Visit to a small web shop that sells ready-wired racing drones to club pilots.

They want a 3-inch first-person-view racing quadcopter for their catalogue, delivered built and soldered. The pilot adds only propellers and battery. They expect to sell 300 a year.

**What it must take**
- 3-inch propellers (76.2 mm) with the usual small hub: 1.5 mm stub and two M2 screws 5 mm apart.
- An 11.1 V three-cell battery of up to 75 g, held by a 15 mm strap about 1 mm thick, with an XT30 plug (15 A continuous, 40 A for seconds).
- The digital video set they stock: a camera 20 mm wide with an M2 thread in each side, a 27.5 x 27 x 13 mm transmitter with 20 mm square hole spacing, and a stub antenna with a 3.2 mm stem.
- Pilots swap electronics, so flight boards with 25.5 or 26.5 mm square hole spacing must fit, and transmitters with 16 or 20 mm.

**Targets**
- With propellers on and battery off, it fits a case pocket of 210 x 180 x 65 mm.
- No more than 140 g without propellers and battery. In the air it must stay well under the 250 g class limit.
- The camera angle can be set with a hand key from level to at least 30 degrees up.
- It flies outdoors in dry weather and tumbles on grass and gravel. A 50 N knock on any one motor, up or down, should break nothing.
- Battery and camera stay put when the craft stops at 50 g.

**Money**
The complete craft will retail at about 300 euros. Pilots break frames, so the shop also wants to sell the whole set of structural parts as a spare. That set may cost us at most 20 euros to make, without motors and electronics.

Processes and suppliers are ours to choose.

The designer's answer:

### What the numbers ask for

The craft is estimated at 112 g. With a 75 g battery and propellers it flies at about 195 g. A 50 g stop then puts 0.075 x 50 x 9.81 = 37 N from the battery into the top plate, and 4 N from the 8 g camera into its mount. The hardest case is 50 N on one motor, at the end of an arm.

At 300 a year no mould or die pays. Everything shaped by us is routed, turned, printed or etched.

### Keeping the propellers off the body

The motors sit on a 139 mm diagonal, 86 mm apart fore and aft and 109.2 mm across. The tips pass each other by 9.8 mm and come to 16.5 mm from the centreline. The camera cage is 23 mm wide outside, so they clear it by 5 mm.

| Choice | Alternative | Why it loses |
|---|---|---|
| Wide X, 86 x 109.2 mm | Square X, as large as the 180 mm pocket allows: 103.8 mm each way | Tips come to 13.8 mm from the centreline, 0.5 mm from the 26.6 mm wide top plate, and the diagonal grows to 147 mm |
| Video unit behind the flight board | Video unit on top of it | Board stack 11, unit 13, wires 1 and strap room 2 need 27 mm between the plates, not 16. The antenna top goes to 68 mm, over the limit |
| One-piece bottom plate | Four bolted arms | They need a second clamping plate and more screws. That pays only if the plate is dear |
| Phenolic laminate | Carbon fibre sheet | Carbon is far stronger, but its sheet price works against a 20 euro frame set |

The price aim settles the last row, and the arms pay for it in strength.

### Arms and the 50 N knock

The bottom plate is 3.5 mm thick. Each front arm is 8.6 mm wide and has a diagonal brace. Each rear arm is 6.3 to 8.6 mm wide, with a 4 mm strut running forward to the body and a 2.6 mm brace.

The rear arm is the worst place. Where its root fillet begins it is 8.2 mm wide, and the motor is 35.5 mm away. Taken alone, in a 3.0 mm plate it would see 50 x 35.5 / (8.2 x 3.0² / 6) = 144 MPa. The laminate bears about 120 MPa in bending. At 3.5 mm the same sum gives 50 x 35.5 / (8.2 x 3.5² / 6) = 106 MPa, for about 4 g more. The strut helps a little, and I expect failure at 57 to 64 N. That is a thin margin, and only for a centred hit on a full-thickness sheet. At 3.3 mm the sum gives 119 MPa, and a hit on the motor's rim, 7.3 mm further out, gives 128 MPa. The rear arms' roots must be widened, and the first plates are drop-tested before any craft is sold.

The plate's thickness sets the screws through it. The motors take M2x6, which fill the 2.4 mm flange and end 0.6 mm below the windings. The guards' 1.2 mm floor makes theirs M2x7. The video unit's M2x16 screws would end 0.4 mm below the tops of their nuts, and M2x18 would stand up into the strap's room. Their heads therefore sit in pockets 0.5 mm deep.

### A camera cage wedged fore and aft

Two 1.5 mm side plates stand 20 mm apart on three cross posts, with the camera between them. Each has a tab in the bottom plate and a rear jaw that takes the top plate. Slots and jaws need 0.3 mm of play to go together, which would let the picture shake. A U-shaped lock plate therefore lies on the top plate. It is pushed forward against the jaws and then screwed down, so the tabs bear on the front ends of their slots.

The camera is held by friction. Two M2 screws at an assumed 100 N each give 2 x 100 x 0.2 x 1.4 = 56 N·mm. A 50 g stop asks for 4 N x 4 mm = 16 N·mm. The lens hood meets a cross post at 0 and at 35 degrees, which sets the range.

The propellers turn level with the top and lock plates. Their prongs beside the cage are cut back to leave the tips 2 mm, which makes the top plate's prongs 2.85 mm wide there and the lock plate's about 2 mm beside its corner reliefs.

### Battery above, wires below

Six standoffs hold the plates 16 mm apart. That leaves the strap about 2 mm over the wires on the video unit and 2.4 mm over the flight board's guard. If four posts carry the battery's 37 N, each takes 9.2 N. Bending at its thread is 9.2 x 8 / 3.76 = 20 MPa, little for 6061-T6, which yields near 275 MPa.

### Rotors and current

The four motors are bought 1108 outrunners of 4500 KV: 50,000 rpm unloaded at 11.1 V, and 2.1 mN·m per ampere.

| Each rotor | Current | Torque |
|---|---|---|
| Hover (estimate) | 2 A | 4 mN·m |
| Rated | 9 A | 19 mN·m |
| Peak | 12 A | 25 mN·m |

There is no reducer. The peak torque puts under 3 N on each of two opposite screws of the 9 mm circle.

Four peaks and the video unit ask for 4 x 12 + 0.6 = 48.6 A, more than the XT30 bears. The flight board measures the total through two shunts and eases the throttle to stay within 15 A continuous and 40 A for seconds.

Flight controller and four speed controllers share one board. Even without the guard, only 5 mm is left above the board's nuts, and a second board with its own grommets and nuts takes 6 mm.

### Pieces and how they are made

| Piece | Material | Process | What it asks of the shape |
|---|---|---|---|
| Bottom, top and lock plates | Phenolic laminate, 3.5 and 1.5 mm | Drilled, routed | 0.8 mm reliefs where a square edge seats; pockets on the bottom plate's underside only |
| Side plates | Phenolic laminate, 1.5 mm | Routed with a finer cutter | 0.6 mm reliefs at tab and jaw |
| Standoffs, cross posts | Aluminium 6061-T6, 3.5 mm | Turned, tapped; cross posts anodised | One bore right through |
| Motor guards, hood, antenna mount, board guard | PETG | Filament printing | A flat face to print on |
| Flight board | FR4, 1.6 mm | Etched, reflowed | 33 mm square, with ears for battery and video wires |

One filament for all seven prints keeps the frame set cheap. PETG cushions less than a rubbery filament would.

Camera, video unit, antenna, motors, plug, capacitor, grommets and M2 hardware are bought.

### Wire runs

- Motor leads run along the front arms and rear struts, spliced under cloth tape.
- The battery lead bends round the left middle standoff, which takes a pull off the solder pads.
- The camera cable lies under the flight board. A 40 mm loop lets the camera tilt and lets its plug be fitted.
- The antenna coax goes down the printed tube and forward between the rear standoffs.

### Building and mending

Motors and guards go on first, then standoffs, board studs and video unit. The camera cable is plugged in before the flight board covers its path. The board sits in silicone grommets. After soldering come the board guard and the antenna. The cage is built with its camera, plugged in, slid into the top and lock plates, and lowered on. Six screws close the craft.

A broken arm costs the whole bottom plate and a full strip-down. The tilt screws sit just behind the front standoffs, where a key passes with only about 0.3 mm to spare.

### Against the brief

- **Case pocket:** met; 185 x 162 x 57 mm with propellers turning, in 210 x 180 x 65 mm.
- **Mass:** not shown against 140 g. The estimate is 112 g, but the drawn pieces add up to nearer 134 g, without the chips on the flight board; add those up and weigh the first one before release.
- **In the air:** met; about 195 g, or 215 g if the craft weighs 134 g, against 250 g.
- **Propellers, plug, video set:** met; 1.5 mm stub and two M2 at 5 mm, an XT30 held to its 15 and 40 A, 20 mm between the side plates for the camera, 16 mm of height for the 13 mm unit, and a tube for the 3.2 mm stem.
- **Strap:** met; slots 1.6 mm wide and at least 17.3 mm long for a 15 x 1 mm strap.
- **Board spacings:** met by short slots that take both sizes of each pair. The printed board guard fits only the 25.5 mm spacing and is left off a 26.5 mm board.
- **Camera angle:** range met; 0 to 35 degrees against 30. The key's 0.3 mm beside the standoff is to be tried on the first craft; if it binds, the front standoffs must move forward.
- **50 N on a motor:** not shown; 106 MPa against 120 for a centred hit, with failure expected at 57 to 64 N at a rear arm, but 128 MPa for one on the motor's rim. Wider rear arm roots are needed, then the drop test.
- **50 g stop:** posts and camera friction hold by the sums above; the strap's grip is to be tested.
- **Tumbling:** to be tested. The hood leads the cage at the nose and takes the first hit there. It hands that on to the camera; if the test harms it, the side plates must reach further forward.
- **Dry-weather use:** motors and board are open to the air for cooling; board temperature is to be tested.
- **300 a year:** met; no piece needs a mould or die.
- **Price:** not costed, neither the frame set against 20 euros nor the craft against 300 euros retail. Quotes for both, with labour, are needed before release. Laminate, the one-piece plate and a single filament serve it.

design.py (build123d, millimetres) builds the pieces and their assembly, and ends with product, the parts list, where each made piece names the folder of its shop programs. Its other words: bodies: what moves as one, the first standing still; joins: how the copies of a body hold; joints: a tree, each at 0 in the pose drawn; holds_by: the pair that keeps a setting, or hand, or load; flexible: thin and springy; stops: copies that meet at the end of a range; cables: drawn only; order: each copy with the way it comes from, and how far; show: about six seconds of the product at work; in_place: wound, tied or threaded where it sits; yearly: how many are made in a year; spec: the ratings, loads, sizes and flows of such a product; drives: what moves each axis; tools: tool points with their payload; balances: it walks, flies, swims or balances. Part 1 of 2:

FILE: design.py
"""Inch FPV quadcopter, wired and ready for the pilot's propellers and battery.

+X points to the tail, -Y is the craft's left side, and X = Y = 0 lies midway between the motors.
"""
from functools import cache
from math import atan2, cos, degrees, radians, sin, sqrt

from build123d import *


# ---------------------------------------------------------------- sizes
# M2 fasteners
M2, M2_PITCH, M2_CORE, M2_CLEAR = 2.0, 0.4, 1.6, 2.2
BUTTON_D, BUTTON_H, BUTTON_KEY, HEAD_CLEAR = 3.5, 1.1, 1.3, 4.0
NUT_AF, NUT_H = 4.0, 1.6

# Levels
GUARD_FLOOR = 1.2
BOTTOM_T, HEAD_SINK = 3.5, 0.5  # pockets in the underside let the stack screws reach through their nuts
PLATE_T = 1.5
POST_D, POST_CHAMFER, STANDOFF_L, CROSS_POST_L = 3.5, 0.15, 16.0, 20.0  # the standoffs leave the battery's strap 2 mm over the harness
POST_THREAD = 5.6
BELLY = BUTTON_H + GUARD_FLOOR  # underside of the bottom plate; the craft stands on its guards' screws
DECK = BELLY + BOTTOM_T
CEILING = DECK + STANDOFF_L
ROOF = CEILING + PLATE_T
LOCK_TOP = ROOF + PLATE_T

# Plan
WHEELBASE, MOTOR_X = 139.0, 43.0
MOTOR_Y = sqrt((WHEELBASE / 2) ** 2 - MOTOR_X**2)
FRONT_STANDOFF, MID_STANDOFF, REAR_STANDOFF = (-63.3, 14.1), (-4.2, 10.9), (44.8, 6.4)
BODY_HALF, NOSE_HALF = 13.3, 16.3
PROP_D, PROP_GAP = 76.2, 2.0  # 3-inch propellers; the prongs are eased where the tips pass
FRONT_LEADS, REAR_LEADS = -81, 206  # where the right-hand motors' leads point
STRUT_ANGLE, STRUT_W = 31, 4.0
BRACE_AT, BRACE_W = 32.7, 2.6  # the rear brace leaves the strut squarely, this far from the motor
ARM_FRONT, ARM_BACK = -47.0, -38.4  # edges of the front arm under its tape
PAD_R, PAD_RELIEF, MOTOR_PCD = 7.2, 4.5, 9.0  # 11xx motor face: four M2 on a 9 mm circle
HEX_R, HEX_FIRST, HEX_PITCH = 6.7, -26.8, 18.0
STRAP_SLOTS, STRAP_SLOT_W = ((-24.5, -7.2), (-0.8, 17.0)), 1.6
TAIL_X, FORK_X, LOCK_BACK = 48.6, -40.5, -36.5
RELIEF_R, FINE_RELIEF_R = 0.8, 0.6  # at inside corners that take a square edge
BOARD_X, BOARD_TURN = -25.0, 45
BOARD_PATTERN, WIDE_PATTERN = 25.5, 26.5  # whoop and toothpick board patterns
VIDEO_X, VIDEO_PATTERN, SMALL_PATTERN = 17.5, 20.0, 16.0  # 20 x 20 and 16 x 16 stack patterns

# Camera cage, as (x, z)
CAGE_HALF = CROSS_POST_L / 2
CROSS_POSTS = ((-60.4, 35.6), (-40.4, 29.4), (-72.1, 12.7))
TAB_X, TAB_L, TAB_H = -54.5, 7.0, BOTTOM_T - 0.2
PLATE_PLAY, JAW_X, LOCK_TRAVEL = 0.3, -41.4, 0.8  # play in slots, fork and jaws; the jaws' back; the lock plate's slots
CAMERA_TILT, LENS_FACE = 22, (-69.7, 26.9)
TILT_RANGE = (0, 35)  # from the lower post to the upper one
CAMERA_W, CAMERA_H, CAMERA_FRONT, CAMERA_SEAM, CAMERA_BACK = 20.0, 20.4, 9.5, 12.2, 20.2
LENS_D, GLASS_D, CASE_SCREWS, CASE_LINES = 13.4, 7.6, (14.4, 14.8), 14.4
PIVOT_BACK, PIVOT_DOWN, PIVOT_THREAD = 11.5, 4.0, 3.2  # from the lens face and the lens axis
HOOD_W, HOOD_H, HOOD_R, HOOD_BOW = 21.0, 17.6, 2.4, 0.7
HOOD_WALL, HOOD_OUT, HOOD_LIP, HOOD_FLARE, HOOD_HOLLOW = 1.2, 3.2, 0.8, 4.6, 0.1
HOOD_PLAY, HOOD_OVAL, HOOD_LEAD_IN = 0.2, (12.9, 14.1), 2.5  # the neck ends oval, and springs round on the lens barrel

# Motor guards: the wall runs between these two directions round a right-hand pad
GUARD_PLAY, GUARD_R, GUARD_H, GUARD_DRAIN = 0.2, 9.2, GUARD_FLOOR + BOTTOM_T + 1.2, 3.0
MOTOR_SCREW_WAYS, GUARD_SCREW_WAYS = (135, 315), (45, 225)  # from the leads
LOBE_AT, LOBE_R, LOBE_STEP, LOBE_WAY = 8.8, 3.2, 48, 46  # three bumper lobes, pointing away from the body
FRONT_GUARD_WALL, REAR_GUARD_WALL = (-28, 233), (-60, 170)  # the walls end short of the fillets where the pads flare into their arms

# Bought 1108 motor, heights from its mounting face
FLANGE_T, FLANGE_ARM, FLANGE_HUB, STEP_D = 2.4, 3.6, 7.0, 6.0
TUBE_BORE, TUBE_TOP = 3.4, 13.0
BEARING_D, BEARING_W, BALL_D, BALL_PCD = 4.0, 2.0, 0.6, 3.0  # 672ZZ
STATOR_D, STATOR_H, STATOR_Z, STATOR_BORE, TEETH = 11.0, 8.0, 4.3, 5.2, 9
TOOTH_W, TOOTH_ROOT, SHOE_R, COIL_END = 1.0, 3.2, 5.0, 0.8
BELL_D, BELL_Z, BELL_SEAM, RIM_TOP, HUB_TOP = 14.6, 3.2, 13.6, 15.5, 16.6
YOKE_BORE, SPIGOT_Z, RECESS_D, RECESS_TOP = 13.2, 12.7, 12.0, 14.4
MAGNETS, MAGNET_W, MAGNET_T = 12, 2.6, 0.75
MAGNET_BACK = sqrt(YOKE_BORE**2 - MAGNET_W**2) / 2
RIM_BORE, CROWN_D, SPOKE_TIP, WINDOW_R = 11.6, 10.6, 15.7, 0.55
SHAFT_D, SHAFT_END = 2.0, -1.8
# T-mount propeller face: 1.5 mm stub, two M2 at 5 mm. It takes M2x7 screws through a 5 mm hub; M2x8 still clear coils and bearing tube.
STUB_D, STUB_TOP, PROP_SCREWS = 1.5, 21.3, 5.0
WASHER_D, WASHER_T = 2.8, 0.5
CLIP_GROOVE, CLIP_T, GROOVE_W = 1.5, 0.4, 0.5  # DIN 6799 1.5
EDGE_BREAK, SHAFT_CHAMFER = 0.1, 0.2
HUB_Z, GROOVE_Z = TUBE_TOP + WASHER_T, -WASHER_T - GROOVE_W  # the groove's spare width is the rotor's end float

# Motor wiring
WIRE_D, LEAD_PITCH, LEAD_Z, TAIL_R = 1.6, 1.65, 1.2, 5.0
SLEEVE_FROM, SLEEVE_TO, SLEEVE_WALL = 7.0, 13.2, 0.3
SPLICE_D, SPLICE_L, SPLICE_PITCH = 2.0, 5.0, 2.0
TAPE_T, FRONT_TAPE, REAR_TAPE = 0.3, (21.5, 32.0), (36.0, 63.0)  # along y; along the strut from the motor

# Flight board and its stack
BOARD_W, BOARD_R, BOARD_T, BOARD_HOLE = 33.0, 6.0, 1.6, 3.0
SPACER_L = 5.0  # tapped; it locks a board screw to the bottom plate as a stud
GROMMET_D, GROMMET_BELOW, GROMMET_ABOVE = 4.4, 2.0, 0.8
BOARD_Z = DECK + SPACER_L + GROMMET_BELOW
EAR_FROM, EAR_TO, EAR_OUT, EAR_PADS = 2.8, 11.6, 19.7, 17.4  # ears for the battery lead and the harness
PHASE_PADS, PHASE_PITCH = 15.0, 2.6
BATTERY_PADS, BATTERY_HOLE, HARNESS_PITCH = (5.1, 9.3), 2.5, 1.3  # minus and plus
RECEIVER_AT, RECEIVER_SIZE = (-14.2, -7.0), (4.2, 5.0, 2.9)  # JST SH, three poles
COVER_W, COVER_BAR, COVER_BAR_H, COVER_RIB, COVER_EYE, COVER_H = 29.2, 2.4, 2.8, 1.8, 5.8, 4.2
# The guard is pushed on until it sits on the board's nuts; the studs' threads bite into three narrow lands in each eye
COVER_BORE, COVER_LANDS, COVER_GRIP, COVER_POCKET = 2.4, 1.9, 1.6, 4.8
COVER_Z = BOARD_Z + BOARD_T + GROMMET_ABOVE
CAN_D, CAN_L, CAN_AT, LEG_PITCH, LEG_D = 6.3, 11.0, (0.3, -5.5), 2.5, 0.9  # 220 uF capacitor

# Video unit: heights of its layers
VIDEO_L, VIDEO_W, VIDEO_R = 27.5, 27.0, 2.5
VIDEO_LAYERS, VIDEO_NUT_SEAT = (0, 3.2, 4.2, 8.0, 9.0, 13.0), 11.3
HARNESS_D = 1.0
# Sockets on two tabs of the radio board, in the unit's frame; both are plugged from above
TAB_OUT, SOCKET_H, PLUG_GRIP = 3.4, 0.8, 0.02
CAMERA_SOCKET, ANTENNA_SOCKET = (-VIDEO_L / 2 - TAB_OUT / 2, 8.5), (VIDEO_L / 2 + TAB_OUT / 2, 8.0)
COAX_D, COAX_PLUG, COAX_TONGUE = 1.8, (3.0, 5.0, 2.0), (1.2, 3.6)  # the camera's micro-coax bundle and its keyed plugs
CAMERA_PLUG_AT = (4.0, -2.0, -CAMERA_BACK - 1.6)  # on the camera's back
FEED_D, UFL_D, UFL_SOCKET = 1.2, 2.2, 1.6  # the antenna's coax and its U.FL plug

# Antenna, along its axis from the mouth of the printed tube
ANTENNA_LEAN, TUBE_MOUTH = 24, (57.3, 31.6)
MOUNT_H, MOUNT_EYE, MOUNT_TUBE, MOUNT_SLIT, SLIT_L = 4.5, 6.0, 6.4, 0.6, 9.0
MOUNT_PLAY, MOUNT_LEG = 0.2, (4.0, 3.6)  # the eyes slide over the rear standoffs, and a leg holds them up under the top plate
MOUNT_Z = CEILING - MOUNT_PLAY - MOUNT_H
STEM_SQUEEZE, STEM_GRIP = 0.2, 6.0  # the tube's slit mouth grips the stem's jacket
FEED_HOLE, FEED_HOLE_R, FEED_HOLE_L = 2.6, 0.4, 6.0  # square, with a corner toward the slit: the coax's U.FL plug passes, and the stem stops on the four flats
STEM_D, STEM_END, COLLAR_D, COLLAR_Z = 3.2, -13.0, 5.0, 8.3
HEAD_D, HEAD_Z, HEAD_TOP, HEAD_WALL, LID_D = 16.6, 12.3, 24.0, 0.8, 13.4
HEAD_SEAMS = (14.8, 15.8)

# Battery plug: XT30, 2 mm pins at 5 mm; its square end is plus, its chamfered end minus
PLUG_W, PLUG_T, PLUG_L, PLUG_KEY, PIN_D, PIN_PITCH = 10.2, 5.2, 10.2, 1.6, 2.0, 5.0
PLUG_AT, PLUG_YAW, PLUG_ROLL = (36.8, -39.8, 12.6), -13, 55
CUP_L, BOOT_FROM, BOOT_TO, POWER_WIRE = 4.0, -11.5, -2.0, 2.3

UP = (Align.CENTER, Align.CENTER, Align.MIN)
DOWN = (Align.CENTER, Align.CENTER, Align.MAX)


# ---------------------------------------------------------------- helpers
def polar(r, angle, centre=(0, 0)):
    return centre[0] + r * cos(radians(angle)), centre[1] + r * sin(radians(angle))


def pair(point):
    return [(point[0], -point[1]), point]


def outline(corners):
    """A face inside corners (x, y, radius)."""
    with BuildSketch() as face:
        Polygon(*[c[:2] for c in corners], align=None)
        for x, y, radius in corners:
            if radius:
                fillet(face.vertices().sort_by_distance((x, y, 0))[0], radius)
    return face.sketch


def both_sides(corners):
    """The corners of a right half, followed by those of its mirror image."""
    return [*corners, *[(x, -y, r) for x, y, r in reversed(corners) if y]]


def hexagon(x, r=HEX_R, corner=0.9):
    return outline([(*polar(r, a, (x, 0)), corner) for a in range(0, 360, 60)])


def turned(profile):
    """A solid of revolution about Z, from points (radius, z)."""
    with BuildPart() as part:
        with BuildSketch(Plane.XZ):
            Polygon(*profile, align=None)
        revolve(axis=Axis.Z)
    return part.part


def make_ring(bore, outside, length):
    with BuildPart() as ring:
        Cylinder(outside / 2, length, align=UP)
        Hole(bore / 2)
    return ring.part


def on_strut(along, across=0.0):
    """A point by the right-hand strut: along it from the motor, and across it toward the tail."""
    return polar(across, STRUT_ANGLE - 90, polar(along, STRUT_ANGLE + 180, (MOTOR_X, MOTOR_Y)))


def crossing(point, angle, x=None, y=None):
    """Where the line through point at that angle reaches x or y."""
    run = (x - point[0]) / cos(radians(angle)) if y is None else (y - point[1]) / sin(radians(angle))
    return polar(run, angle, point)


STANDOFFS = [*pair(FRONT_STANDOFF), *pair(MID_STANDOFF), *pair(REAR_STANDOFF)]
# Front left, front right, rear right, rear left: x, y and the way of the leads
MOTORS = [(-MOTOR_X, -MOTOR_Y, -FRONT_LEADS), (-MOTOR_X, MOTOR_Y, FRONT_LEADS), (MOTOR_X, MOTOR_Y, REAR_LEADS), (MOTOR_X, -MOTOR_Y, -REAR_LEADS)]
MOTOR_SCREWS, GUARD_SCREWS = ([polar(MOTOR_PCD / 2, leads + (a if y > 0 else -a), (x, y)) for x, y, leads in MOTORS for a in ways] for ways in (MOTOR_SCREW_WAYS, GUARD_SCREW_WAYS))
BOARD_SCREWS = [polar(BOARD_PATTERN / sqrt(2), a, (BOARD_X, 0)) for a in range(0, 360, 90)]
VIDEO_SCREWS = [polar(VIDEO_PATTERN / sqrt(2), a, (VIDEO_X, 0)) for a in range(45, 360, 90)]
PIVOT = polar(PIVOT_DOWN, -90 - CAMERA_TILT, polar(PIVOT_BACK, -CAMERA_TILT, LENS_FACE))


# ---------------------------------------------------------------- laminate plates
def make_bottom_plate():
    outer, inner = on_strut(0, -STRUT_W / 2), on_strut(0, STRUT_W / 2)
    brace_front, brace_back = on_strut(BRACE_AT + BRACE_W / 2, STRUT_W / 2), on_strut(BRACE_AT - BRACE_W / 2, STRUT_W / 2)
    edge = [(-68.8, 0, 1.5), (-66.3, 7.5, 6), (-66.3, NOSE_HALF, 3), (ARM_FRONT, NOSE_HALF, 5), (ARM_FRONT, FRONT_TAPE[1], 0), (-45.8, MOTOR_Y, 0),
            (-37.2, MOTOR_Y, 0), (-37.2, 42.0, 10), (-29.7, 21.4, 2), (-23.6, 21.4, 4), (*crossing(outer, STRUT_ANGLE, y=19.8), 6), (*outer, 0),
            (45.0, MOTOR_Y, 0), (46.6, 12.0, 4), (48.0, 8.5, 3)]
    windows = [[(ARM_BACK, 39.5, 0.8), (ARM_BACK, BODY_HALF, 3), (-29.6, BODY_HALF, 2)],
               [(*brace_front, 1), (*crossing(inner, STRUT_ANGLE, y=BODY_HALF), 1.6), (*crossing(brace_front, STRUT_ANGLE - 90, y=BODY_HALF), 1.6)],
               [(*brace_back, 1), (*crossing(brace_back, STRUT_ANGLE - 90, y=BODY_HALF), 1), (38.0, BODY_HALF, 6), (*crossing(inner, STRUT_ANGLE, x=38.9), 3)]]
    pads = [motor[:2] for motor in MOTORS]
    with BuildPart() as plate:
        with BuildSketch() as plan:
            add(outline(both_sides(edge)))
            with Locations(*pads):
                Circle(PAD_R)
            fillet([v for v in plan.vertices() for pad in pads if abs((Vector(v) - pad).length - PAD_R) < 1e-3 and abs(v.Y - pad[1]) > 1e-3], 3)
            for corners in windows:
                add(outline(corners), mode=Mode.SUBTRACT)
                add(outline([(x, -y, r) for x, y, r in corners]), mode=Mode.SUBTRACT)
            add(hexagon(-54.0, 7.5), mode=Mode.SUBTRACT)
            # Windows under the flight board's USB socket and under the video unit
            with Locations((BOARD_X, 0)):
                RectangleRounded(21, 21, 5, rotation=BOARD_TURN, mode=Mode.SUBTRACT)
            add(hexagon(VIDEO_X), mode=Mode.SUBTRACT)
            # One short slot takes both board patterns
            with Locations((BOARD_X, 0)), PolarLocations((BOARD_PATTERN + WIDE_PATTERN) / 2 / sqrt(2), 4):
                SlotCenterToCenter((WIDE_PATTERN - BOARD_PATTERN) / sqrt(2), M2_CLEAR, mode=Mode.SUBTRACT)
            # Likewise the two stack patterns
            with Locations((VIDEO_X, 0)), PolarLocations((VIDEO_PATTERN + SMALL_PATTERN) / 2 / sqrt(2), 4, 45):
                SlotCenterToCenter((VIDEO_PATTERN - SMALL_PATTERN) / sqrt(2), M2_CLEAR, mode=Mode.SUBTRACT)
            # Slots for the side plates' tabs, which bear on their front ends; the corners are relieved
            with Locations(*pair((TAB_X + PLATE_PLAY / 2, CAGE_HALF + PLATE_T / 2))):
                Rectangle(TAB_L + PLATE_PLAY, PLATE_T + PLATE_PLAY, mode=Mode.SUBTRACT)
                with GridLocations(TAB_L + PLATE_PLAY - 2 * RELIEF_R, 0, 2, 1):
                    SlotCenterToCenter(PLATE_T + PLATE_PLAY, 2 * RELIEF_R, rotation=90, mode=Mode.SUBTRACT)
        extrude(amount=BOTTOM_T)
        # Pockets for the stack screws' heads
        with BuildSketch(), Locations((VIDEO_X, 0)), PolarLocations((VIDEO_PATTERN + SMALL_PATTERN) / 2 / sqrt(2), 4, 45):
            SlotCenterToCenter((VIDEO_PATTERN - SMALL_PATTERN) / sqrt(2), HEAD_CLEAR)
        extrude(amount=HEAD_SINK, mode=Mode.SUBTRACT)
        with Locations(*STANDOFFS, *MOTOR_SCREWS, *GUARD_SCREWS):
            Hole(M2_CLEAR / 2)
        with Locations(*pads):
            Hole(PAD_RELIEF / 2)
    return plate.part


# The fork round the cage, which top plate and lock plate share
FORK_HALF = CAGE_HALF + PLATE_T + PLATE_PLAY / 2
PRONG = [(-71.0, FORK_HALF, 0.3), (-68.6, NOSE_HALF, 1.5)]


def front_sweeps():
    """The room that the two front propellers need."""
    with BuildSketch() as sweeps:
        with Locations(*pair((-MOTOR_X, MOTOR_Y))):
            Circle(PROP_D / 2 + PROP_GAP)
    return sweeps.sketch


def make_top_plate():
    ear_x, ear_y = MID_STANDOFF[0], 14.7
    edge = [(FORK_X, FORK_HALF, RELIEF_R), *PRONG, (-36.0, NOSE_HALF, 0), (-33.0, BODY_HALF, 3),
            (ear_x - 4, BODY_HALF, 1), (ear_x - 2.2, ear_y, 1), (ear_x + 2.2, ear_y, 1), (ear_x + 4, BODY_HALF, 1), (TAIL_X, BODY_HALF, 5)]
    with BuildPart() as plate:
        with BuildSketch():
            add(outline(both_sides(edge)))
            add(front_sweeps(), mode=Mode.SUBTRACT)
            for k in range(4):
                add(hexagon(HEX_FIRST + k * HEX_PITCH), mode=Mode.SUBTRACT)
            for start, end in STRAP_SLOTS:
                with Locations(*pair(((start + end) / 2, MID_STANDOFF[1]))):
                    SlotOverall(end - start, STRAP_SLOT_W, mode=Mode.SUBTRACT)
        extrude(amount=PLATE_T)
        with Locations(*STANDOFFS):
            Hole(M2_CLEAR / 2)
    return plate.part


def make_lock_plate():
    """Pushed forward against the jaws' backs before its screws are tightened, it wedges the cage on its tabs and feet"""
    with BuildPart() as plate:
        with BuildSketch() as plan:
            add(outline(both_sides([(JAW_X, FORK_HALF, 0), *PRONG, (LOCK_BACK, NOSE_HALF, 0)])))
            add(front_sweeps(), mode=Mode.SUBTRACT)
            fillet(plan.vertices().group_by(Axis.X)[-1], 1.5)
            with Locations(*pair((JAW_X - RELIEF_R, FORK_HALF))):
                Circle(RELIEF_R, mode=Mode.SUBTRACT)
            with Locations(*pair(FRONT_STANDOFF)):
                SlotCenterToCenter(LOCK_TRAVEL, M2_CLEAR, mode=Mode.SUBTRACT)
        extrude(amount=PLATE_T)
    return plate.part


def make_side_plate():
    """Drawn flat, with the craft's z as y. Its rear jaw takes top plate and lock plate."""
    jaw_low, jaw_high, back = CEILING - PLATE_PLAY / 2, LOCK_TOP + PLATE_PLAY / 2, -37.0
    edge = [(-67.0, DECK, 1), (-75.7, 11.8, 3), (-67.2, 31.9, 14), (-62.0, 38.9, 4), (back, 31.4, 2), (back, jaw_high, 0.5),
            (JAW_X, jaw_high, 0), (JAW_X, jaw_low, FINE_RELIEF_R), (back - 1, jaw_low, 0.5), (back - 1, CEILING - 2.4, 1), (-47.0, CEILING - 2.4, 4), (-48.5, DECK, 0.5),
            (TAB_X + TAB_L / 2, DECK, 0), (TAB_X + TAB_L / 2, DECK - TAB_H, 0.5), (TAB_X - TAB_L / 2, DECK - TAB_H, 0.5), (TAB_X - TAB_L / 2, DECK, 0),
            (-60.5, DECK, 0.5), (-60.5, 15.8, 1.5), (-65.3, 15.8, 1.5), (-65.0, DECK, 0.3)]
    with BuildPart() as plate:
        with BuildSketch():
            add(outline(edge))
            add(outline([(-62.0, 26.8, 1.2), (-61.0, 32.0, 1.6), (-45.5, 26.7, 0.8)]), mode=Mode.SUBTRACT)
            # Reliefs at the tab's roots and in the jaw
            with Locations((TAB_X - TAB_L / 2 - 0.55, DECK + 0.1), (TAB_X + TAB_L / 2 + 0.55, DECK + 0.1), (JAW_X + 0.4, jaw_high - 0.4)):
                Circle(FINE_RELIEF_R, mode=Mode.SUBTRACT)
        extrude(amount=PLATE_T)
        with Locations(*CROSS_POSTS, PIVOT):
            Hole(M2_CLEAR / 2)
    return plate.part


# ---------------------------------------------------------------- posts
def make_post(length):
    with BuildPart() as post:
        Cylinder(POST_D / 2, length, align=UP)
        chamfer(post.edges().filter_by(GeomType.CIRCLE), POST_CHAMFER)
        Hole(M2_CORE / 2)
        with Locations(Plane.XY.offset(length), Plane.YX):
            Hole(M2 / 2, POST_THREAD)
    return post.part


def make_standoff():
    return make_post(STANDOFF_L)


def make_cross_post():
    return make_post(CROSS_POST_L)


# ---------------------------------------------------------------- printed parts
def make_guard(lobes, wall, leads):
    """A bumper that goes over a motor pad from below. Two screws hold it; the heads of the two that clamp the motor pass through its floor and bear on the plate."""
    start, end = wall
    with BuildPart() as guard:
        with BuildSketch() as plan:
            Circle(GUARD_R)
            with PolarLocations(LOBE_AT, 3, lobes - LOBE_STEP, 2 * LOBE_STEP, endpoint=True):
                Circle(LOBE_R)
            fillet([v for v in plan.vertices() if abs(Vector(v).length - GUARD_R) < 1e-3 and abs(v.Y) > 1e-3], 0.6)
        extrude(amount=GUARD_H)
        fillet(guard.edges().group_by(Axis.Z)[-1], 0.9)
        chamfer(guard.edges().group_by(Axis.Z)[0], 0.7)
        with BuildSketch():
            Polygon((0, 0), *[polar(20, start + (end - start) * k / 6) for k in range(7)], align=None)
            Circle(PAD_R)
        extrude(amount=GUARD_H, mode=Mode.INTERSECT)
        with Locations((0, 0, GUARD_FLOOR)):
            Cylinder(PAD_R + GUARD_PLAY, GUARD_H, align=UP, mode=Mode.SUBTRACT)
        Hole(GUARD_DRAIN / 2)
        for ways, d in ((GUARD_SCREW_WAYS, M2_CLEAR), (MOTOR_SCREW_WAYS, HEAD_CLEAR)):
            with Locations(*[polar(MOTOR_PCD / 2, leads + a) for a in ways]):
                Hole(d / 2)
    return guard.part


def make_mirrored(part):
    with BuildPart() as left:
        add(mirror(part, Plane.XZ, mode=Mode.PRIVATE))
    return left.part


def make_front_right_guard():
    return make_guard(180 - LOBE_WAY, FRONT_GUARD_WALL, FRONT_LEADS)


def make_front_left_guard():
    return make_mirrored(make_front_right_guard())


def make_rear_right_guard():
    return make_guard(LOBE_WAY, REAR_GUARD_WALL, REAR_LEADS)


def make_rear_left_guard():
    return make_mirrored(make_rear_right_guard())


def hood_mouth(z, inset=0.0):
    """A rectangle with bowed sides and round corners."""
    w, h = HOOD_W / 2 - inset, HOOD_H / 2 - inset
    with BuildSketch(Plane.XY.offset(z)) as mouth:
        with BuildLine():
            corners = [(x * (w - HOOD_BOW), y * (h - HOOD_BOW)) for x, y in ((1, -1), (1, 1), (-1, 1), (-1, -1))]
            for k, middle in enumerate(((w, 0), (0, h), (-w, 0), (0, -h))):
                ThreePointArc(corners[k], middle, corners[(k + 1) % 4])
        make_face()
        fillet(mouth.vertices(), HOOD_R - inset / 2)
    return mouth.sketch


def flare(radius, z, mouth, hollow=0.0):
    """A funnel from a circle to the mouth; each side and corner has its own arc of the circle. Half way, it is drawn in by the share hollow of its spread."""
    rim = mouth.wire().order_edges()
    angles = sorted(degrees(atan2(v.Y, v.X)) for v in mouth.vertices())
    throat = Wire([Edge.make_circle(radius, Plane.XY.offset(z), a, a + (b - a) % 360) for a, b in zip(angles, angles[1:] + angles[:1])])
    if not hollow:
        return Solid.make_loft([throat, mouth.wire()], ruled=True)

    def waist(point):
        reach = Vector(point.X, point.Y)
        return reach.normalized() * (radius + (0.5 - hollow) * (reach.length - radius)) + Vector(0, 0, (z + point.Z) / 2)

    return Solid.make_loft([throat, Wire([Edge.make_three_point_arc(*(waist(edge @ t) for t in (0, 0.5, 1))) for edge in rim]), mouth.wire()])


def make_lens_hood():
    """Z runs out along the lens axis from the lens face."""
    bore = (LENS_D + HOOD_PLAY) / 2
    neck = bore + HOOD_WALL
    lip, root = HOOD_OUT - HOOD_LIP, HOOD_OUT - HOOD_LIP - HOOD_FLARE
    with BuildPart() as hood:
        extrude(hood_mouth(lip), amount=HOOD_LIP, dir=(0, 0, 1))
        add(flare(neck, root, hood_mouth(lip), HOOD_HOLLOW))
        with BuildSketch(Plane.XY.offset(root)):
            Circle(neck)
        extrude(amount=-CAMERA_FRONT - root)
        add(flare(bore + 0.1, -0.3, hood_mouth(HOOD_OUT, HOOD_WALL)), mode=Mode.SUBTRACT)
        with Locations((0, 0, root - 1)):
            Cylinder(bore, -root + 1, align=UP, mode=Mode.SUBTRACT)
        # From the round bore to the oval, and out again as a lead-in
        with BuildSketch(Plane.XY.offset(root - 1)):
            Circle(bore)
        with BuildSketch(Plane.XY.offset(HOOD_LEAD_IN - CAMERA_FRONT)):
            Ellipse(HOOD_OVAL[0] / 2, HOOD_OVAL[1] / 2)
        with BuildSketch(Plane.XY.offset(-CAMERA_FRONT)):
            Circle(HOOD_OVAL[1] / 2)
        loft(ruled=True, mode=Mode.SUBTRACT)
    return hood.part


def make_antenna_mount():
    """Its origin lies between the rear standoffs, level with the eyes' undersides."""
    mouth = Plane((TUBE_MOUTH[0] - REAR_STANDOFF[0], 0, TUBE_MOUTH[1] - MOUNT_Z), x_dir=(0, -1, 0), z_dir=(sin(radians(ANTENNA_LEAN)), 0, cos(radians(ANTENNA_LEAN))))
    grip, guide = (STEM_D - STEM_SQUEEZE) / 2, (STEM_D + MOUNT_PLAY) / 2
    with BuildPart() as mount:
        with BuildSketch():
            SlotCenterToCenter(2 * REAR_STANDOFF[1], MOUNT_EYE, rotation=90)
            Polygon((1, -6), (8, -2.8), (8, 2.8), (1, 6), align=None)
        extrude(amount=MOUNT_H)
        with Locations(mouth):
            Cylinder(MOUNT_TUBE / 2, 24, align=DOWN)
            add(turned([(0, 0), (guide + 0.1, 0), (grip, -1), (grip, -STEM_GRIP), (guide, -STEM_GRIP - 1), (guide, STEM_END), (0, STEM_END)]), mode=Mode.SUBTRACT)
            Box(MOUNT_TUBE, MOUNT_SLIT, SLIT_L, align=(Align.MIN, Align.CENTER, Align.MAX), mode=Mode.SUBTRACT)
        with BuildSketch(mouth.offset(STEM_END)):
            RectangleRounded(FEED_HOLE, FEED_HOLE, FEED_HOLE_R, rotation=45)
        extrude(amount=-FEED_HOLE_L, mode=Mode.SUBTRACT)
        split(bisect_by=Plane.XY)
        with Locations(*pair((0, REAR_STANDOFF[1]))):
            Hole((POST_D + MOUNT_PLAY) / 2)
        chamfer([e for e in mount.edges().filter_by(GeomType.CIRCLE).group_by(Axis.Z)[0] if e.radius < MOUNT_EYE / 2 - 0.5], 0.3)
        with BuildSketch(), Locations(((MOUNT_LEG[0] - MOUNT_EYE) / 2, 0)):
            RectangleRounded(*MOUNT_LEG, 1)
        extrude(amount=DECK - MOUNT_Z)
    return mount.part


def make_board_guard():
    """A ribbed frame that keeps wires off the flight board; its eyes cap the board's nuts and grip the studs."""
    with BuildPart() as guard:
        with BuildSketch(Plane.XY.offset(COVER_H)):
            RectangleRounded(COVER_W, COVER_W, (COVER_W - BOARD_PATTERN) / 2)
            RectangleRounded(COVER_W - 2 * COVER_BAR, COVER_W - 2 * COVER_BAR, 1, mode=Mode.SUBTRACT)
        extrude(amount=-COVER_BAR_H)
        with BuildSketch(Plane.XY.offset(COVER_H)):
            for angle in (45, -45):
                Rectangle(BOARD_PATTERN * sqrt(2), COVER_RIB, rotation=angle)
        extrude(amount=-COVER_RIB)
        with GridLocations(BOARD_PATTERN, BOARD_PATTERN, 2, 2):
            Cylinder(COVER_EYE / 2, COVER_H, align=UP)
            Cylinder(COVER_POCKET / 2, NUT_H, align=UP, mode=Mode.SUBTRACT)
        with BuildSketch() as bore:
            Circle(COVER_BORE / 2)
            RegularPolygon(COVER_LANDS / 2, 3, major_radius=False, mode=Mode.INTERSECT)
        with GridLocations(BOARD_PATTERN, BOARD_PATTERN, 2, 2):
            add(extrude(bore.sketch, amount=COVER_H, mode=Mode.PRIVATE), mode=Mode.SUBTRACT)
            with Locations((0, 0, COVER_H)):
                Hole(COVER_BORE / 2, COVER_H - NUT_H - COVER_GRIP)
    return guard.part


# ---------------------------------------------------------------- motor, a bought and balanced unit
def make_motor_base():
    """The leads leave along +X, between two arms."""
    with BuildPart() as base:
        with BuildSketch() as cross:
            Circle(FLANGE_HUB / 2)
            for angle in (45, -45):
                SlotCenterToCenter(MOTOR_PCD, FLANGE_ARM, rotation=angle)
            fillet([v for v in cross.vertices() if Vector(v).length < FLANGE_HUB / 2 + 0.01], 0.9)
        extrude(amount=FLANGE_T)
        Cylinder(STEP_D / 2, STATOR_Z, align=UP)
        Cylinder(STATOR_BORE / 2, TUBE_TOP, align=UP)
        Hole(TUBE_BORE / 2)
        with Locations(Plane.XY.offset(TUBE_TOP), Plane.YX):
            Hole(BEARING_D / 2, BEARING_W)
        with PolarLocations(MOTOR_PCD / 2, 4, 45):
            Hole(M2 / 2)
    return base.part


def make_stator_core():
    with BuildPart() as core:
        with BuildSketch():
            Circle(STATOR_D / 2)
            Circle(SHOE_R, mode=Mode.SUBTRACT)
            with PolarLocations(SHOE_R, TEETH, 180 / TEETH):
                Rectangle(2, 0.8, mode=Mode.SUBTRACT)
            with PolarLocations(0, TEETH):
                Rectangle(SHOE_R + 0.1, TOOTH_W, align=(Align.MIN, Align.CENTER))
            Circle(TOOTH_ROOT)
            Circle(STATOR_BORE / 2, mode=Mode.SUBTRACT)
        extrude(amount=STATOR_H)
    return core.part


def make_winding():
    """Nine coils, the ring of their links, and three tails for the leads; z = 0 is the core's underside."""
    with BuildPart() as coil:
        for r, width in ((TOOTH_ROOT + 0.1, 2.2), (SHOE_R - 0.3, 3.0)):
            with BuildSketch(Plane.YZ.offset(r)), Locations((0, STATOR_H / 2)):
                RectangleRounded(width, STATOR_H + 2 * COIL_END, 0.9)
        loft(ruled=True)
        Box(2 * STATOR_D, TOOTH_W, STATOR_H, align=UP, mode=Mode.SUBTRACT)
    with BuildPart() as winding:
        with PolarLocations(0, TEETH):
            add(coil.part)
        with BuildSketch(Plane.XY.offset(0.1 - COIL_END)):
            Circle(SHOE_R - 0.6)
            with Locations((TAIL_R - 0.5, 0)):
                Rectangle(2, 2 * LEAD_PITCH + 1)
            Circle(TOOTH_ROOT + 0.3, mode=Mode.SUBTRACT)
        extrude(amount=-0.5)
        with BuildSketch(Plane.XY.offset(-COIL_END)), Locations((TAIL_R, 0)), GridLocations(0, LEAD_PITCH, 1, 3):
            Circle(0.4)
        extrude(amount=LEAD_Z - 0.5 - STATOR_Z + COIL_END)
    return winding.part


def spider():
    """The cap's hub bar and four spokes, drawn on past the rim."""
    quarter = [(4.05, 1.7), polar(7, 48, (4.05, 1.7)), polar(8.3, 48, (2.2, 1.75)), (2.2, 1.75)]
    half = [*quarter, *[(-x, y) for x, y in reversed(quarter)]]
    return outline(both_sides([(x, y, 1.2 if y < 2 else 0) for x, y in half]))


def cap_windows():
    with BuildSketch() as windows:
        Circle(RIM_BORE / 2)
        add(spider(), mode=Mode.SUBTRACT)
        fillet([v for v in windows.vertices() if Vector(v).length > RIM_BORE / 2 - 0.01 and abs(v.Y) > 0.1], WINDOW_R)
    return windows.sketch


def make_bell_cap():
    with BuildPart() as cap:
        add(turned([(0, HUB_Z), (WASHER_D / 2, HUB_Z), (WASHER_D / 2, RECESS_TOP), (RECESS_D / 2, RECESS_TOP), (RECESS_D / 2, SPIGOT_Z), (YOKE_BORE / 2, SPIGOT_Z),
                    (YOKE_BORE / 2, BELL_SEAM), (BELL_D / 2, BELL_SEAM), (BELL_D / 2, SPOKE_TIP), (CROWN_D / 2, HUB_TOP), (0, HUB_TOP)]))
        with BuildSketch(Plane.XY.offset(RIM_TOP)):
            Circle(BELL_D / 2 + 0.5)
            add(spider(), mode=Mode.SUBTRACT)
        extrude(amount=HUB_TOP - RIM_TOP, mode=Mode.SUBTRACT)
        extrude(Plane.XY.offset(RECESS_TOP) * cap_windows(), amount=HUB_TOP - RECESS_TOP, mode=Mode.SUBTRACT)
        Hole(SHAFT_D / 2)
        with GridLocations(PROP_SCREWS, 0, 2, 1):
            Hole(M2 / 2)
    return cap.part


def make_yoke():
    with BuildPart() as yoke:
        with BuildSketch(Plane.XY.offset(BELL_Z)):
            Circle(BELL_D / 2)
            Circle(YOKE_BORE / 2, mode=Mode.SUBTRACT)
        extrude(amount=BELL_SEAM - BELL_Z)
        chamfer(yoke.edges().filter_by(GeomType.CIRCLE).filter_by(lambda e: e.radius > BELL_D / 2 - 0.01), EDGE_BREAK)
    return yoke.part


def make_shaft():
    r, groove, stub, c = SHAFT_D / 2, CLIP_GROOVE / 2, STUB_D / 2, SHAFT_CHAMFER
    with BuildPart() as shaft:
        add(turned([(0, SHAFT_END), (r - c, SHAFT_END), (r, SHAFT_END + c), (r, GROOVE_Z), (groove, GROOVE_Z), (groove, GROOVE_Z + GROOVE_W), (r, GROOVE_Z + GROOVE_W),
                    (r, HUB_TOP - 2 * c), (stub, HUB_TOP), (stub, STUB_TOP - c), (stub - c, STUB_TOP), (0, STUB_TOP)]))
    return shaft.part


def make_magnet():
    with BuildPart() as magnet:
        Box(MAGNET_T, MAGNET_W, STATOR_H, align=(Align.MAX, Align.CENTER, Align.MIN))
    return magnet.part


def make_bearing_inner():
    with BuildPart() as ring:
        add(make_ring(SHAFT_D, WASHER_D, BEARING_W))
        with Locations((0, 0, BEARING_W / 2)):
            Torus(BALL_PCD / 2, BALL_D / 2 + 0.01, mode=Mode.SUBTRACT)
    return ring.part


def make_bearing_outer():
    """The outer ring with its shields, which lie below its faces, and the row of balls as one ring"""
    with BuildPart() as ring:
        add(make_ring(2.9, BEARING_D, BEARING_W))
        with Locations(Plane.XY.offset(BEARING_W), Plane.YX):
            Hole(TUBE_BORE / 2, 0.1)
        with Locations((0, 0, BEARING_W / 2)):
            Torus(BALL_PCD / 2, BALL_D / 2)
    return ring.part


def make_clip():
    with BuildPart() as clip:
        with BuildSketch():
            Circle(2.0)
            Circle(CLIP_GROOVE / 2, mode=Mode.SUBTRACT)
            Polygon((0, -0.64), (0.8, -0.64), (2.2, -1.1), (2.2, 1.1), (0.8, 0.64), (0, 0.64), align=None, mode=Mode.SUBTRACT)
        extrude(amount=CLIP_T)
    return clip.part


# ---------------------------------------------------------------- wiring
def make_lead_sleeve():
    with BuildPart() as sleeve:
        with BuildSketch(Plane.YZ.offset(SLEEVE_FROM)), Locations((0, LEAD_Z)):
            SlotCenterToCenter(2 * LEAD_PITCH, 2 * LEAD_Z)
            SlotCenterToCenter(2 * LEAD_PITCH, 2 * (LEAD_Z - SLEEVE_WALL), mode=Mode.SUBTRACT)
        extrude(amount=SLEEVE_TO - SLEEVE_FROM)
    return sleeve.part


def make_splice():
    with BuildPart() as splice:
        Cylinder(SPLICE_D / 2, SPLICE_L, rotation=(0, 90, 0))
    return splice.part


def make_tape(bar_w, length, laps):
    """Cloth tape wound along X round a bar of the bottom plate and the three wires on it; z = 0 is the bar's top."""
    with BuildSketch() as room:
        with Locations((0, -BOTTOM_T / 2)):
            Rectangle(bar_w, BOTTOM_T)
        with Locations((0, SPLICE_D / 2)):
            SlotCenterToCenter(2 * SPLICE_PITCH, SPLICE_D)
        if bar_w > 3 * SPLICE_PITCH:
            Polygon((-bar_w / 2, 0), (bar_w / 2, 0), (SPLICE_PITCH + 0.6, SPLICE_D), (-SPLICE_PITCH - 0.6, SPLICE_D), align=None)
        else:
            half = SPLICE_PITCH + SPLICE_D / 2
            Polygon((-bar_w / 2, -BOTTOM_T), (bar_w / 2, -BOTTOM_T), (half, SPLICE_D / 2), (-half, SPLICE_D / 2), align=None)
    with BuildPart() as tape:
        for k in range(laps):
            with BuildSketch(Plane.YZ.offset(k * length / laps)):
                add(room.sketch)
                offset(amount=TAPE_T * (1 + k % 2 / 2))
            extrude(amount=length / laps)
        extrude(Plane.YZ * room.sketch, amount=length, mode=Mode.SUBTRACT)
    return tape.part


def make_plug_housing():
    """The mouth faces +X; the plus pin lies toward +Y."""
    with BuildPart() as plug:
        with BuildSketch(Plane.YZ) as face:
            add(outline(both_sides([(-PLUG_W / 2, PLUG_T / 2 - PLUG_KEY, 0), (PLUG_KEY - PLUG_W / 2, PLUG_T / 2, 0), (PLUG_W / 2, PLUG_T / 2, 0.5)])))
        extrude(amount=PLUG_L)
        with BuildSketch(Plane.YZ.offset(PLUG_L)):
            add(face.sketch_local)
            offset(amount=-0.6, kind=Kind.INTERSECTION)
        extrude(amount=-6, mode=Mode.SUBTRACT)
        # Finger grooves
        with Locations((1.6, 0, PLUG_T / 2), (1.6, 0, -PLUG_T / 2)):
            Box(1.2, PLUG_W, 0.6, mode=Mode.SUBTRACT)
        with Locations(Plane.YZ), GridLocations(PIN_PITCH, 0, 2, 1):
            Hole(PIN_D / 2)
    return plug.part


def make_plug_pin():
    with BuildPart() as pin:
        add(turned([(0, -CUP_L), (1.4, -CUP_L), (1.4, 0), (PIN_D / 2, 0), (PIN_D / 2, PLUG_L - 1.5), (0.6, PLUG_L - 1), (0, PLUG_L - 1)]))
    return pin.part


def make_plug_boot():
    with BuildPart() as boot:
        add(turned([(1.25, BOOT_FROM), (1.7, BOOT_FROM), (1.95, -CUP_L - 2), (1.95, BOOT_TO), (1.4, BOOT_TO), (1.4, -CUP_L - 2)]))
    return boot.part


def make_capacitor():
    with BuildPart() as can:
        Cylinder(CAN_D / 2, CAN_L, align=UP)
        fillet(can.edges().filter_by(GeomType.CIRCLE), 0.5)
        with Locations((0, 0, CAN_L)):
            Hole(CAN_D / 2 - 1, 0.1)
    return can.part


# ---------------------------------------------------------------- flight board
def make_flight_board():
    half = BOARD_W / 2
    edge = [(-half, -half, BOARD_R), (EAR_FROM, -half, 0.6), (EAR_FROM, -EAR_OUT, 1), (EAR_TO, -EAR_OUT, 1), (EAR_TO, -half, 0.6), (half, -half, 4)]
    edge += [(-y, -x, r) for x, y, r in edge[-2::-1]] + [(-half, half, BOARD_R)]
    with BuildPart() as board:
        extrude(outline(edge), amount=BOARD_T)
        with GridLocations(BOARD_PATTERN, BOARD_PATTERN, 2, 2):
            Hole(BOARD_HOLE / 2)
        with Locations(*[(x, -EAR_PADS) for x in BATTERY_PADS]):
            Hole(BATTERY_HOLE / 2)
    return board.part


def make_receiver_socket():
    """It hangs under the board with its mouth toward -X."""
    length, width, height = RECEIVER_SIZE
    with BuildPart() as socket:
        Box(length, width, height, align=DOWN)
        with BuildSketch(Plane.YZ.offset(-length / 2)), Locations((0, -height / 2)):
            Rectangle(width - 1, height - 1)
        extrude(amount=length - 1.2, mode=Mode.SUBTRACT)
        with BuildSketch(Plane.YZ.offset(1 - length / 2)), Locations((0, -height / 2)), GridLocations(1, 0, 3, 1):
            Rectangle(0.2, 0.6)
        extrude(amount=length - 2.2)
    return socket.part


def make_board_spacer():
    with BuildPart() as spacer:
        with BuildSketch():
            RegularPolygon(NUT_AF / 2, 6, major_radius=False)
        extrude(amount=SPACER_L)
        Hole(M2 / 2)
    return spacer.part


def make_grommet():
    """Z = 0 is the board's underside."""
    r, neck, top = GROMMET_D / 2, BOARD_HOLE / 2, BOARD_T + GROMMET_ABOVE
    with BuildPart() as grommet:
        add(turned([(M2 / 2 + 0.02, -GROMMET_BELOW), (r - 0.3, -GROMMET_BELOW), (r, 0.3 - GROMMET_BELOW), (r, 0), (neck, 0), (neck, BOARD_T),
                    (r, BOARD_T), (r, top - 0.3), (r - 0.3, top), (M2 / 2 + 0.02, top)]))
    return grommet.part


# ---------------------------------------------------------------- camera, video unit, antenna
def make_camera_body():
    """Z runs out along the lens axis from the lens face, Y is up."""
    with BuildPart() as body:
        with BuildSketch(Plane.XY.offset(-CAMERA_FRONT)):
            RectangleRounded(CAMERA_W, CAMERA_H, 3)
        extrude(amount=CAMERA_FRONT - CAMERA_BACK)
        chamfer(body.edges().group_by(Axis.Z)[-1] + body.edges().group_by(Axis.Z)[0], 0.5)
        with BuildSketch(Plane.XY.offset(-CAMERA_SEAM)):
            Rectangle(CAMERA_W + 1, CAMERA_H + 1)
            RectangleRounded(CAMERA_W - 0.3, CAMERA_H - 0.3, 2.85, mode=Mode.SUBTRACT)
        extrude(amount=-0.2, mode=Mode.SUBTRACT)
        # Two lines run back from the seam, above and below
        with Locations((0, 0, -CAMERA_SEAM)), GridLocations(CASE_LINES, CAMERA_H, 2, 2):
            Box(0.3, 0.4, CAMERA_BACK - CAMERA_SEAM, align=DOWN, mode=Mode.SUBTRACT)
        # Wells of the four case screws
        with Locations((0, 0, -CAMERA_FRONT)), GridLocations(*CASE_SCREWS, 2, 2):
            Hole(1.3, 1.0)
        for side in (-1, 1):
            with Locations(Plane((side * CAMERA_W / 2, -PIVOT_DOWN, -PIVOT_BACK), z_dir=(side, 0, 0))):
                Hole(M2 / 2, PIVOT_THREAD)
    return body.part


def make_case_screw_head():
    with BuildPart() as head:
        Cylinder(1.2, 0.7, align=UP)
        with Locations((0, 0, 0.7)), PolarLocations(0, 2, angular_range=180):
            Box(1.4, 0.35, 0.7, mode=Mode.SUBTRACT)
    return head.part


def make_lens_barrel():
    with BuildPart() as barrel:
        Cylinder(LENS_D / 2, CAMERA_FRONT, align=DOWN)
        chamfer(barrel.edges().group_by(Axis.Z)[-1], 0.3)
        Hole(GLASS_D / 2, 1.0)
    return barrel.part


def make_lens_glass():
    with BuildPart() as glass:
        with BuildSketch(Plane.XZ):
            with BuildLine():
                Polyline((0, 1.0), (0, -1.0), (GLASS_D / 2, -1.0), (GLASS_D / 2, -0.3))
                TangentArc((0, 1.0), (GLASS_D / 2, -0.3), tangent=(1, 0))
            make_face()
        revolve(axis=Axis.Z)
    return glass.part


def make_camera_back():
    """The back cover, with the socket for the cable."""
    with BuildPart() as back:
        with BuildSketch(Plane.XY.offset(-CAMERA_BACK)):
            RectangleRounded(CAMERA_W - 2, CAMERA_H - 2, 2.5)
        extrude(amount=-1.6)
        chamfer(back.edges().group_by(Axis.Z)[0], 0.5)
        with Locations(CAMERA_PLUG_AT):
            Box(*COAX_TONGUE, SOCKET_H, rotation=(0, 0, 90), align=DOWN)
    return back.part


def make_camera_plug():
    """It goes down over its socket's tongue; the cable leaves toward -X."""
    with BuildPart() as plug:
        Box(*COAX_PLUG, align=UP)
        chamfer(plug.edges().group_by(Axis.Z)[-1], 0.3)
        Box(COAX_TONGUE[0] - PLUG_GRIP, COAX_TONGUE[1], SOCKET_H, align=UP, mode=Mode.SUBTRACT)
    return plug.part


def video_layer(level, grow=0.0):
    """One layer of the video unit with its four bolt holes."""
    with BuildPart() as layer:
        with BuildSketch(Plane.XY.offset(VIDEO_LAYERS[level])):
            RectangleRounded(VIDEO_L + 2 * grow, VIDEO_W + 2 * grow, VIDEO_R)
            with GridLocations(VIDEO_PATTERN, VIDEO_PATTERN, 2, 2):
                Circle(M2_CLEAR / 2, mode=Mode.SUBTRACT)
        extrude(amount=VIDEO_LAYERS[level + 1] - VIDEO_LAYERS[level])
    return layer.part

def make_video_shell(level):
    """An aluminium heat sink, hollow over the chips and grooved along its flanks."""
    low, high = VIDEO_LAYERS[level : level + 2]
    with BuildPart() as shell:
        add(video_layer(level))
        with BuildSketch(Plane.XY.offset(low + (1.2 if level == 0 else 0))):
            RectangleRounded(VIDEO_L - 3, 15, 1)
        extrude(amount=2.0 if level != 2 else high - low, mode=Mode.SUBTRACT)
        with Locations(*[(0, side * VIDEO_W / 2, (low + high) / 2) for side in (-1, 1)]):
            Box(14, 1.2, 1.0, mode=Mode.SUBTRACT)
        if level == 4:
            with Locations((0, 0, VIDEO_NUT_SEAT)), GridLocations(VIDEO_PATTERN + 3, VIDEO_PATTERN + 3, 2, 2):
                Box(9.6, 9.6, 3, align=UP, mode=Mode.SUBTRACT)
            with Locations((9, -3.8, high)):
                Box(5.5, 3.2, 6, mode=Mode.SUBTRACT)
            # Hood of the USB-C socket
            with Locations((-3.5, -VIDEO_W / 2, low)):
                Box(9, 2.2, 3.4, align=UP)
            with BuildSketch(Plane.XZ.offset(VIDEO_W / 2 + 1.1)), Locations((-3.5, low + 1.7)):
                SlotOverall(8.3, 2.5)
            extrude(amount=-4, mode=Mode.SUBTRACT)
    return shell.part


def make_video_board(level):
    with BuildPart() as board:
        add(video_layer(level, -0.4))
        with BuildSketch(Plane.XY.offset(VIDEO_LAYERS[level] + 0.5)), Locations((-4.5, 0)):
            Rectangle(12, 12)
        extrude(amount=2.2, both=True)
        if level == 1:
            with BuildSketch(Plane.XY.offset(VIDEO_LAYERS[1])):
                for (x, y), width in ((CAMERA_SOCKET, COAX_PLUG[1]), (ANTENNA_SOCKET, TAB_OUT)):
                    with Locations((x * (1 - 0.5 / abs(x)), y)):
                        Rectangle(TAB_OUT + 1, width)
            extrude(amount=VIDEO_LAYERS[2] - VIDEO_LAYERS[1])
            with Locations((*CAMERA_SOCKET, VIDEO_LAYERS[2])):
                Box(*COAX_TONGUE, SOCKET_H, align=UP)
            with Locations((*ANTENNA_SOCKET, VIDEO_LAYERS[2])):
                Cylinder(UFL_SOCKET / 2, SOCKET_H, align=UP)
    return board.part


def make_video_socket():
    """The block at the unit's tail that takes the harness."""
    with BuildPart() as socket:
        with Locations((VIDEO_L / 2, 0, VIDEO_LAYERS[1])):
            Box(2.3, 10, VIDEO_LAYERS[5] + 1.6 - VIDEO_LAYERS[1], align=(Align.MIN, Align.CENTER, Align.MIN))
    return socket.part


def make_antenna_plug():
    """U.FL; the coax leaves toward +X."""
    with BuildPart() as plug:
        Cylinder(UFL_D / 2, 2 * SOCKET_H + 0.4, align=UP)
        with Locations((0, 0, SOCKET_H + 0.4)):
            Box(UFL_D, FEED_D + 0.2, FEED_D + 0.2, align=(Align.MIN, Align.CENTER, Align.CENTER))
        Cylinder((UFL_SOCKET - PLUG_GRIP) / 2, SOCKET_H, align=UP, mode=Mode.SUBTRACT)
    return plug.part


def make_antenna_stem():
    with BuildPart() as stem:
        add(turned([(0, STEM_END), (STEM_D / 2 - 0.3, STEM_END), (STEM_D / 2, STEM_END + 0.5), (STEM_D / 2, COLLAR_Z + 1), (0.9, COLLAR_Z + 1), (0.9, HEAD_Z + 2), (0, HEAD_Z + 2)]))
    return stem.part


def make_antenna_head():
    with BuildPart() as head:
        with Locations((0, 0, HEAD_Z)):
            Cylinder(HEAD_D / 2, HEAD_TOP - HEAD_Z, align=UP)
        fillet(head.edges().group_by(Axis.Z)[0], 2.2)
        fillet(head.edges().group_by(Axis.Z)[-1], 0.9)
        add(turned([(0, COLLAR_Z), (COLLAR_D / 2 - 0.4, COLLAR_Z), (COLLAR_D / 2, COLLAR_Z + 0.6), (COLLAR_D / 2, HEAD_Z - 1), (COLLAR_D / 2 + 1, HEAD_Z), (0, HEAD_Z)]))
        for z in HEAD_SEAMS:
            add(turned([(HEAD_D / 2 - 0.15, z), (HEAD_D / 2 + 0.15, z - 0.3), (HEAD_D / 2 + 0.15, z + 0.3)]), mode=Mode.SUBTRACT)
        room = HEAD_D / 2 - HEAD_WALL
        add(turned([(0, COLLAR_Z), (STEM_D / 2, COLLAR_Z), (STEM_D / 2, COLLAR_Z + 1), (0.9, COLLAR_Z + 1), (0.9, HEAD_Z + HEAD_WALL), (room - 1, HEAD_Z + HEAD_WALL), (room, HEAD_Z + 2),
                    (room, HEAD_TOP - 1.6), (LID_D / 2, HEAD_TOP - 1.2), (LID_D / 2, HEAD_TOP), (0, HEAD_TOP)]), mode=Mode.SUBTRACT)
    return head.part


def make_antenna_element():
    """Two discs and four slanting arms, for circular polarisation."""
    low, high = HEAD_Z + 2, HEAD_TOP - 2
    with BuildPart() as element:
        with Locations((0, 0, low), (0, 0, high - 0.5)):
            Cylinder(LID_D / 2 - 0.3, 0.5, align=UP)
        with Locations((0, 0, low)):
            Cylinder(0.9, high - low, align=UP)
        with Locations((0, 0, (low + high) / 2)), PolarLocations(4.8, 4):
            Cylinder(0.3, 8.4, rotation=(32, 0, 0))
    return element.part


def make_antenna_lid():
    with BuildPart() as lid:
        with Locations((0, 0, HEAD_TOP - 1.2)):
            Cylinder(LID_D / 2, 0.8, align=UP)
    return lid.part


# ---------------------------------------------------------------- fasteners
def shank(length):
    return turned([(0, 0), (0, -length), (M2 / 2 - 0.25, -length), (M2 / 2, 0.25 - length), (M2 / 2, 0)])


@cache
def make_button_screw(length):
    with BuildPart() as screw:
        with BuildSketch(Plane.XZ):
            with BuildLine():
                Polyline((0.9, BUTTON_H), (0, BUTTON_H), (0, 0), (BUTTON_D / 2, 0), (BUTTON_D / 2, 0.25))
                RadiusArc((0.9, BUTTON_H), (BUTTON_D / 2, 0.25), 1.6)
            make_face()
        revolve(axis=Axis.Z)
        add(shank(length))
        with BuildSketch(Plane.XY.offset(BUTTON_H)):
            RegularPolygon(BUTTON_KEY / 2, 6, major_radius=False)
        extrude(amount=-0.8, mode=Mode.SUBTRACT)
    return screw.part


def make_cap_screw(length):
    with BuildPart() as screw:
        Cylinder(1.9, 2, align=UP)
        chamfer(screw.edges().group_by(Axis.Z)[-1], 0.15)
        add(shank(length))
        with BuildSketch(Plane.XY.offset(2)):
            RegularPolygon(0.75, 6, major_radius=False)
        extrude(amount=-1.1, mode=Mode.SUBTRACT)
    return screw.part


def make_nut():
    with BuildPart() as nut:
        with BuildSketch():
            RegularPolygon(NUT_AF / 2, 6, major_radius=False)
        extrude(amount=NUT_H)
        add(turned([(0, 0), (NUT_AF / 2, 0), (2.4, 0.3), (2.4, NUT_H - 0.3), (NUT_AF / 2, NUT_H), (0, NUT_H)]), mode=Mode.INTERSECT)
        Hole(M2 / 2)
    return nut.part


# ---------------------------------------------------------------- places
ROTOR_ANGLES = (92, 42, -14, -45)
AT_MOTOR = [Location((x, y, DECK), leads) for x, y, leads in MOTORS]
AT_ROTOR = [Location((x, y, DECK), angle) for (x, y, _), angle in zip(MOTORS, ROTOR_ANGLES)]
AT_BOARD = Location((BOARD_X, 0, BOARD_Z), BOARD_TURN)
AT_VIDEO = Location((VIDEO_X, 0, DECK))
AT_CAMERA = Plane((LENS_FACE[0], 0, LENS_FACE[1]), x_dir=(0, -1, 0), z_dir=(-cos(radians(CAMERA_TILT)), 0, sin(radians(CAMERA_TILT)))).location
AT_ANTENNA = Location((TUBE_MOUTH[0], 0, TUBE_MOUTH[1]), (0, ANTENNA_LEAN, 0))
AT_PLUG = Location(PLUG_AT, PLUG_YAW) * Rot(PLUG_ROLL, 0, 0)
AT_PINS = [AT_PLUG * Location((0, side * PIN_PITCH / 2, 0), (0, 90, 0)) for side in (1, -1)]  # plus, minus
AT_COAX = [AT_VIDEO * Pos(*CAMERA_SOCKET, VIDEO_LAYERS[2]), AT_CAMERA * Plane(CAMERA_PLUG_AT, x_dir=(0, 1, 0), z_dir=(0, 0, -1)).location]
AT_FEED = AT_VIDEO * Pos(*ANTENNA_SOCKET, VIDEO_LAYERS[2])
AT_CAN = Location((*CAN_AT, DECK + CAN_D / 2), (-90, 0, 0))
# A tape's X runs from the motor's end toward the body
ARM_MID = (ARM_FRONT + ARM_BACK) / 2
AT_TAPE = [Location((ARM_MID, -FRONT_TAPE[1], DECK), 90), Location((ARM_MID, FRONT_TAPE[1], DECK), -90),
           Location((*on_strut(REAR_TAPE[0]), DECK), 180 + STRUT_ANGLE), Location((*pair(on_strut(REAR_TAPE[0]))[0], DECK), 180 - STRUT_ANGLE)]
TAPE_L = [end - start for start, end in (FRONT_TAPE, FRONT_TAPE, REAR_TAPE, REAR_TAPE)]
AT_SPLICE = [tape * Pos(length / 2, k * SPLICE_PITCH, SPLICE_D / 2) for tape, length in zip(AT_TAPE, TAPE_L) for k in (-1, 0, 1)]


def from_below(points, z):
    return [Location((x, y, z), (180, 0, 0)) for x, y in points]


def from_sides(points):
    return [Location((x, side * (CAGE_HALF + PLATE_T), z), (-90 * side, 0, 0)) for x, z in points for side in (-1, 1)]


if __name__ == "__main__":
    side_plate, standoff, cross_post, camera_plug = make_side_plate(), make_standoff(), make_cross_post(), make_camera_plug()
    base, core, winding, cap, yoke, shaft = make_motor_base(), make_stator_core(), make_winding(), make_bell_cap(), make_yoke(), make_shaft()
    magnet, inner, outer, clip = make_magnet(), make_bearing_inner(), make_bearing_outer(), make_clip()
    washer, spacer = make_ring(SHAFT_D, WASHER_D, WASHER_T), make_board_spacer()
    sleeve, splice, grommet, pin, boot = make_lead_sleeve(), make_splice(), make_grommet(), make_plug_pin(), make_plug_boot()
    arm_tape, strut_tape = make_tape(ARM_BACK - ARM_FRONT, TAPE_L[0], 1), make_tape(STRUT_W, TAPE_L[2], 4)
    cap_screw, nut, case_screw = make_cap_screw(6), make_nut(), make_case_screw_head()
    seats = (0, TUBE_TOP - BEARING_W)
    assembly = Compound(children=[
        Location((0, 0, BELLY)) * make_bottom_plate(),  # Bottom plate-1
        Location((0, 0, CEILING)) * make_top_plate(),  # Top plate-1
        Location((0, 0, ROOF)) * make_lock_plate(),  # Lock plate-1
        *[Location((0, y, 0), (90, 0, 0)) * side_plate for y in (-CAGE_HALF, CAGE_HALF + PLATE_T)],  # Side plate
        *[Location((x, y, DECK)) * standoff for x, y in STANDOFFS],  # Standoff
        *[Location((x, CAGE_HALF, z), (90, 0, 0)) * cross_post for x, z in CROSS_POSTS],  # Cross post
        Location((*MOTORS[0][:2], BUTTON_H)) * make_front_left_guard(),  # Front left guard-1
        Location((*MOTORS[1][:2], BUTTON_H)) * make_front_right_guard(),  # Front right guard-1
        Location((*MOTORS[2][:2], BUTTON_H)) * make_rear_right_guard(),  # Rear right guard-1
        Location((*MOTORS[3][:2], BUTTON_H)) * make_rear_left_guard(),  # Rear left guard-1
        *[at * base for at in AT_MOTOR],  # Motor base
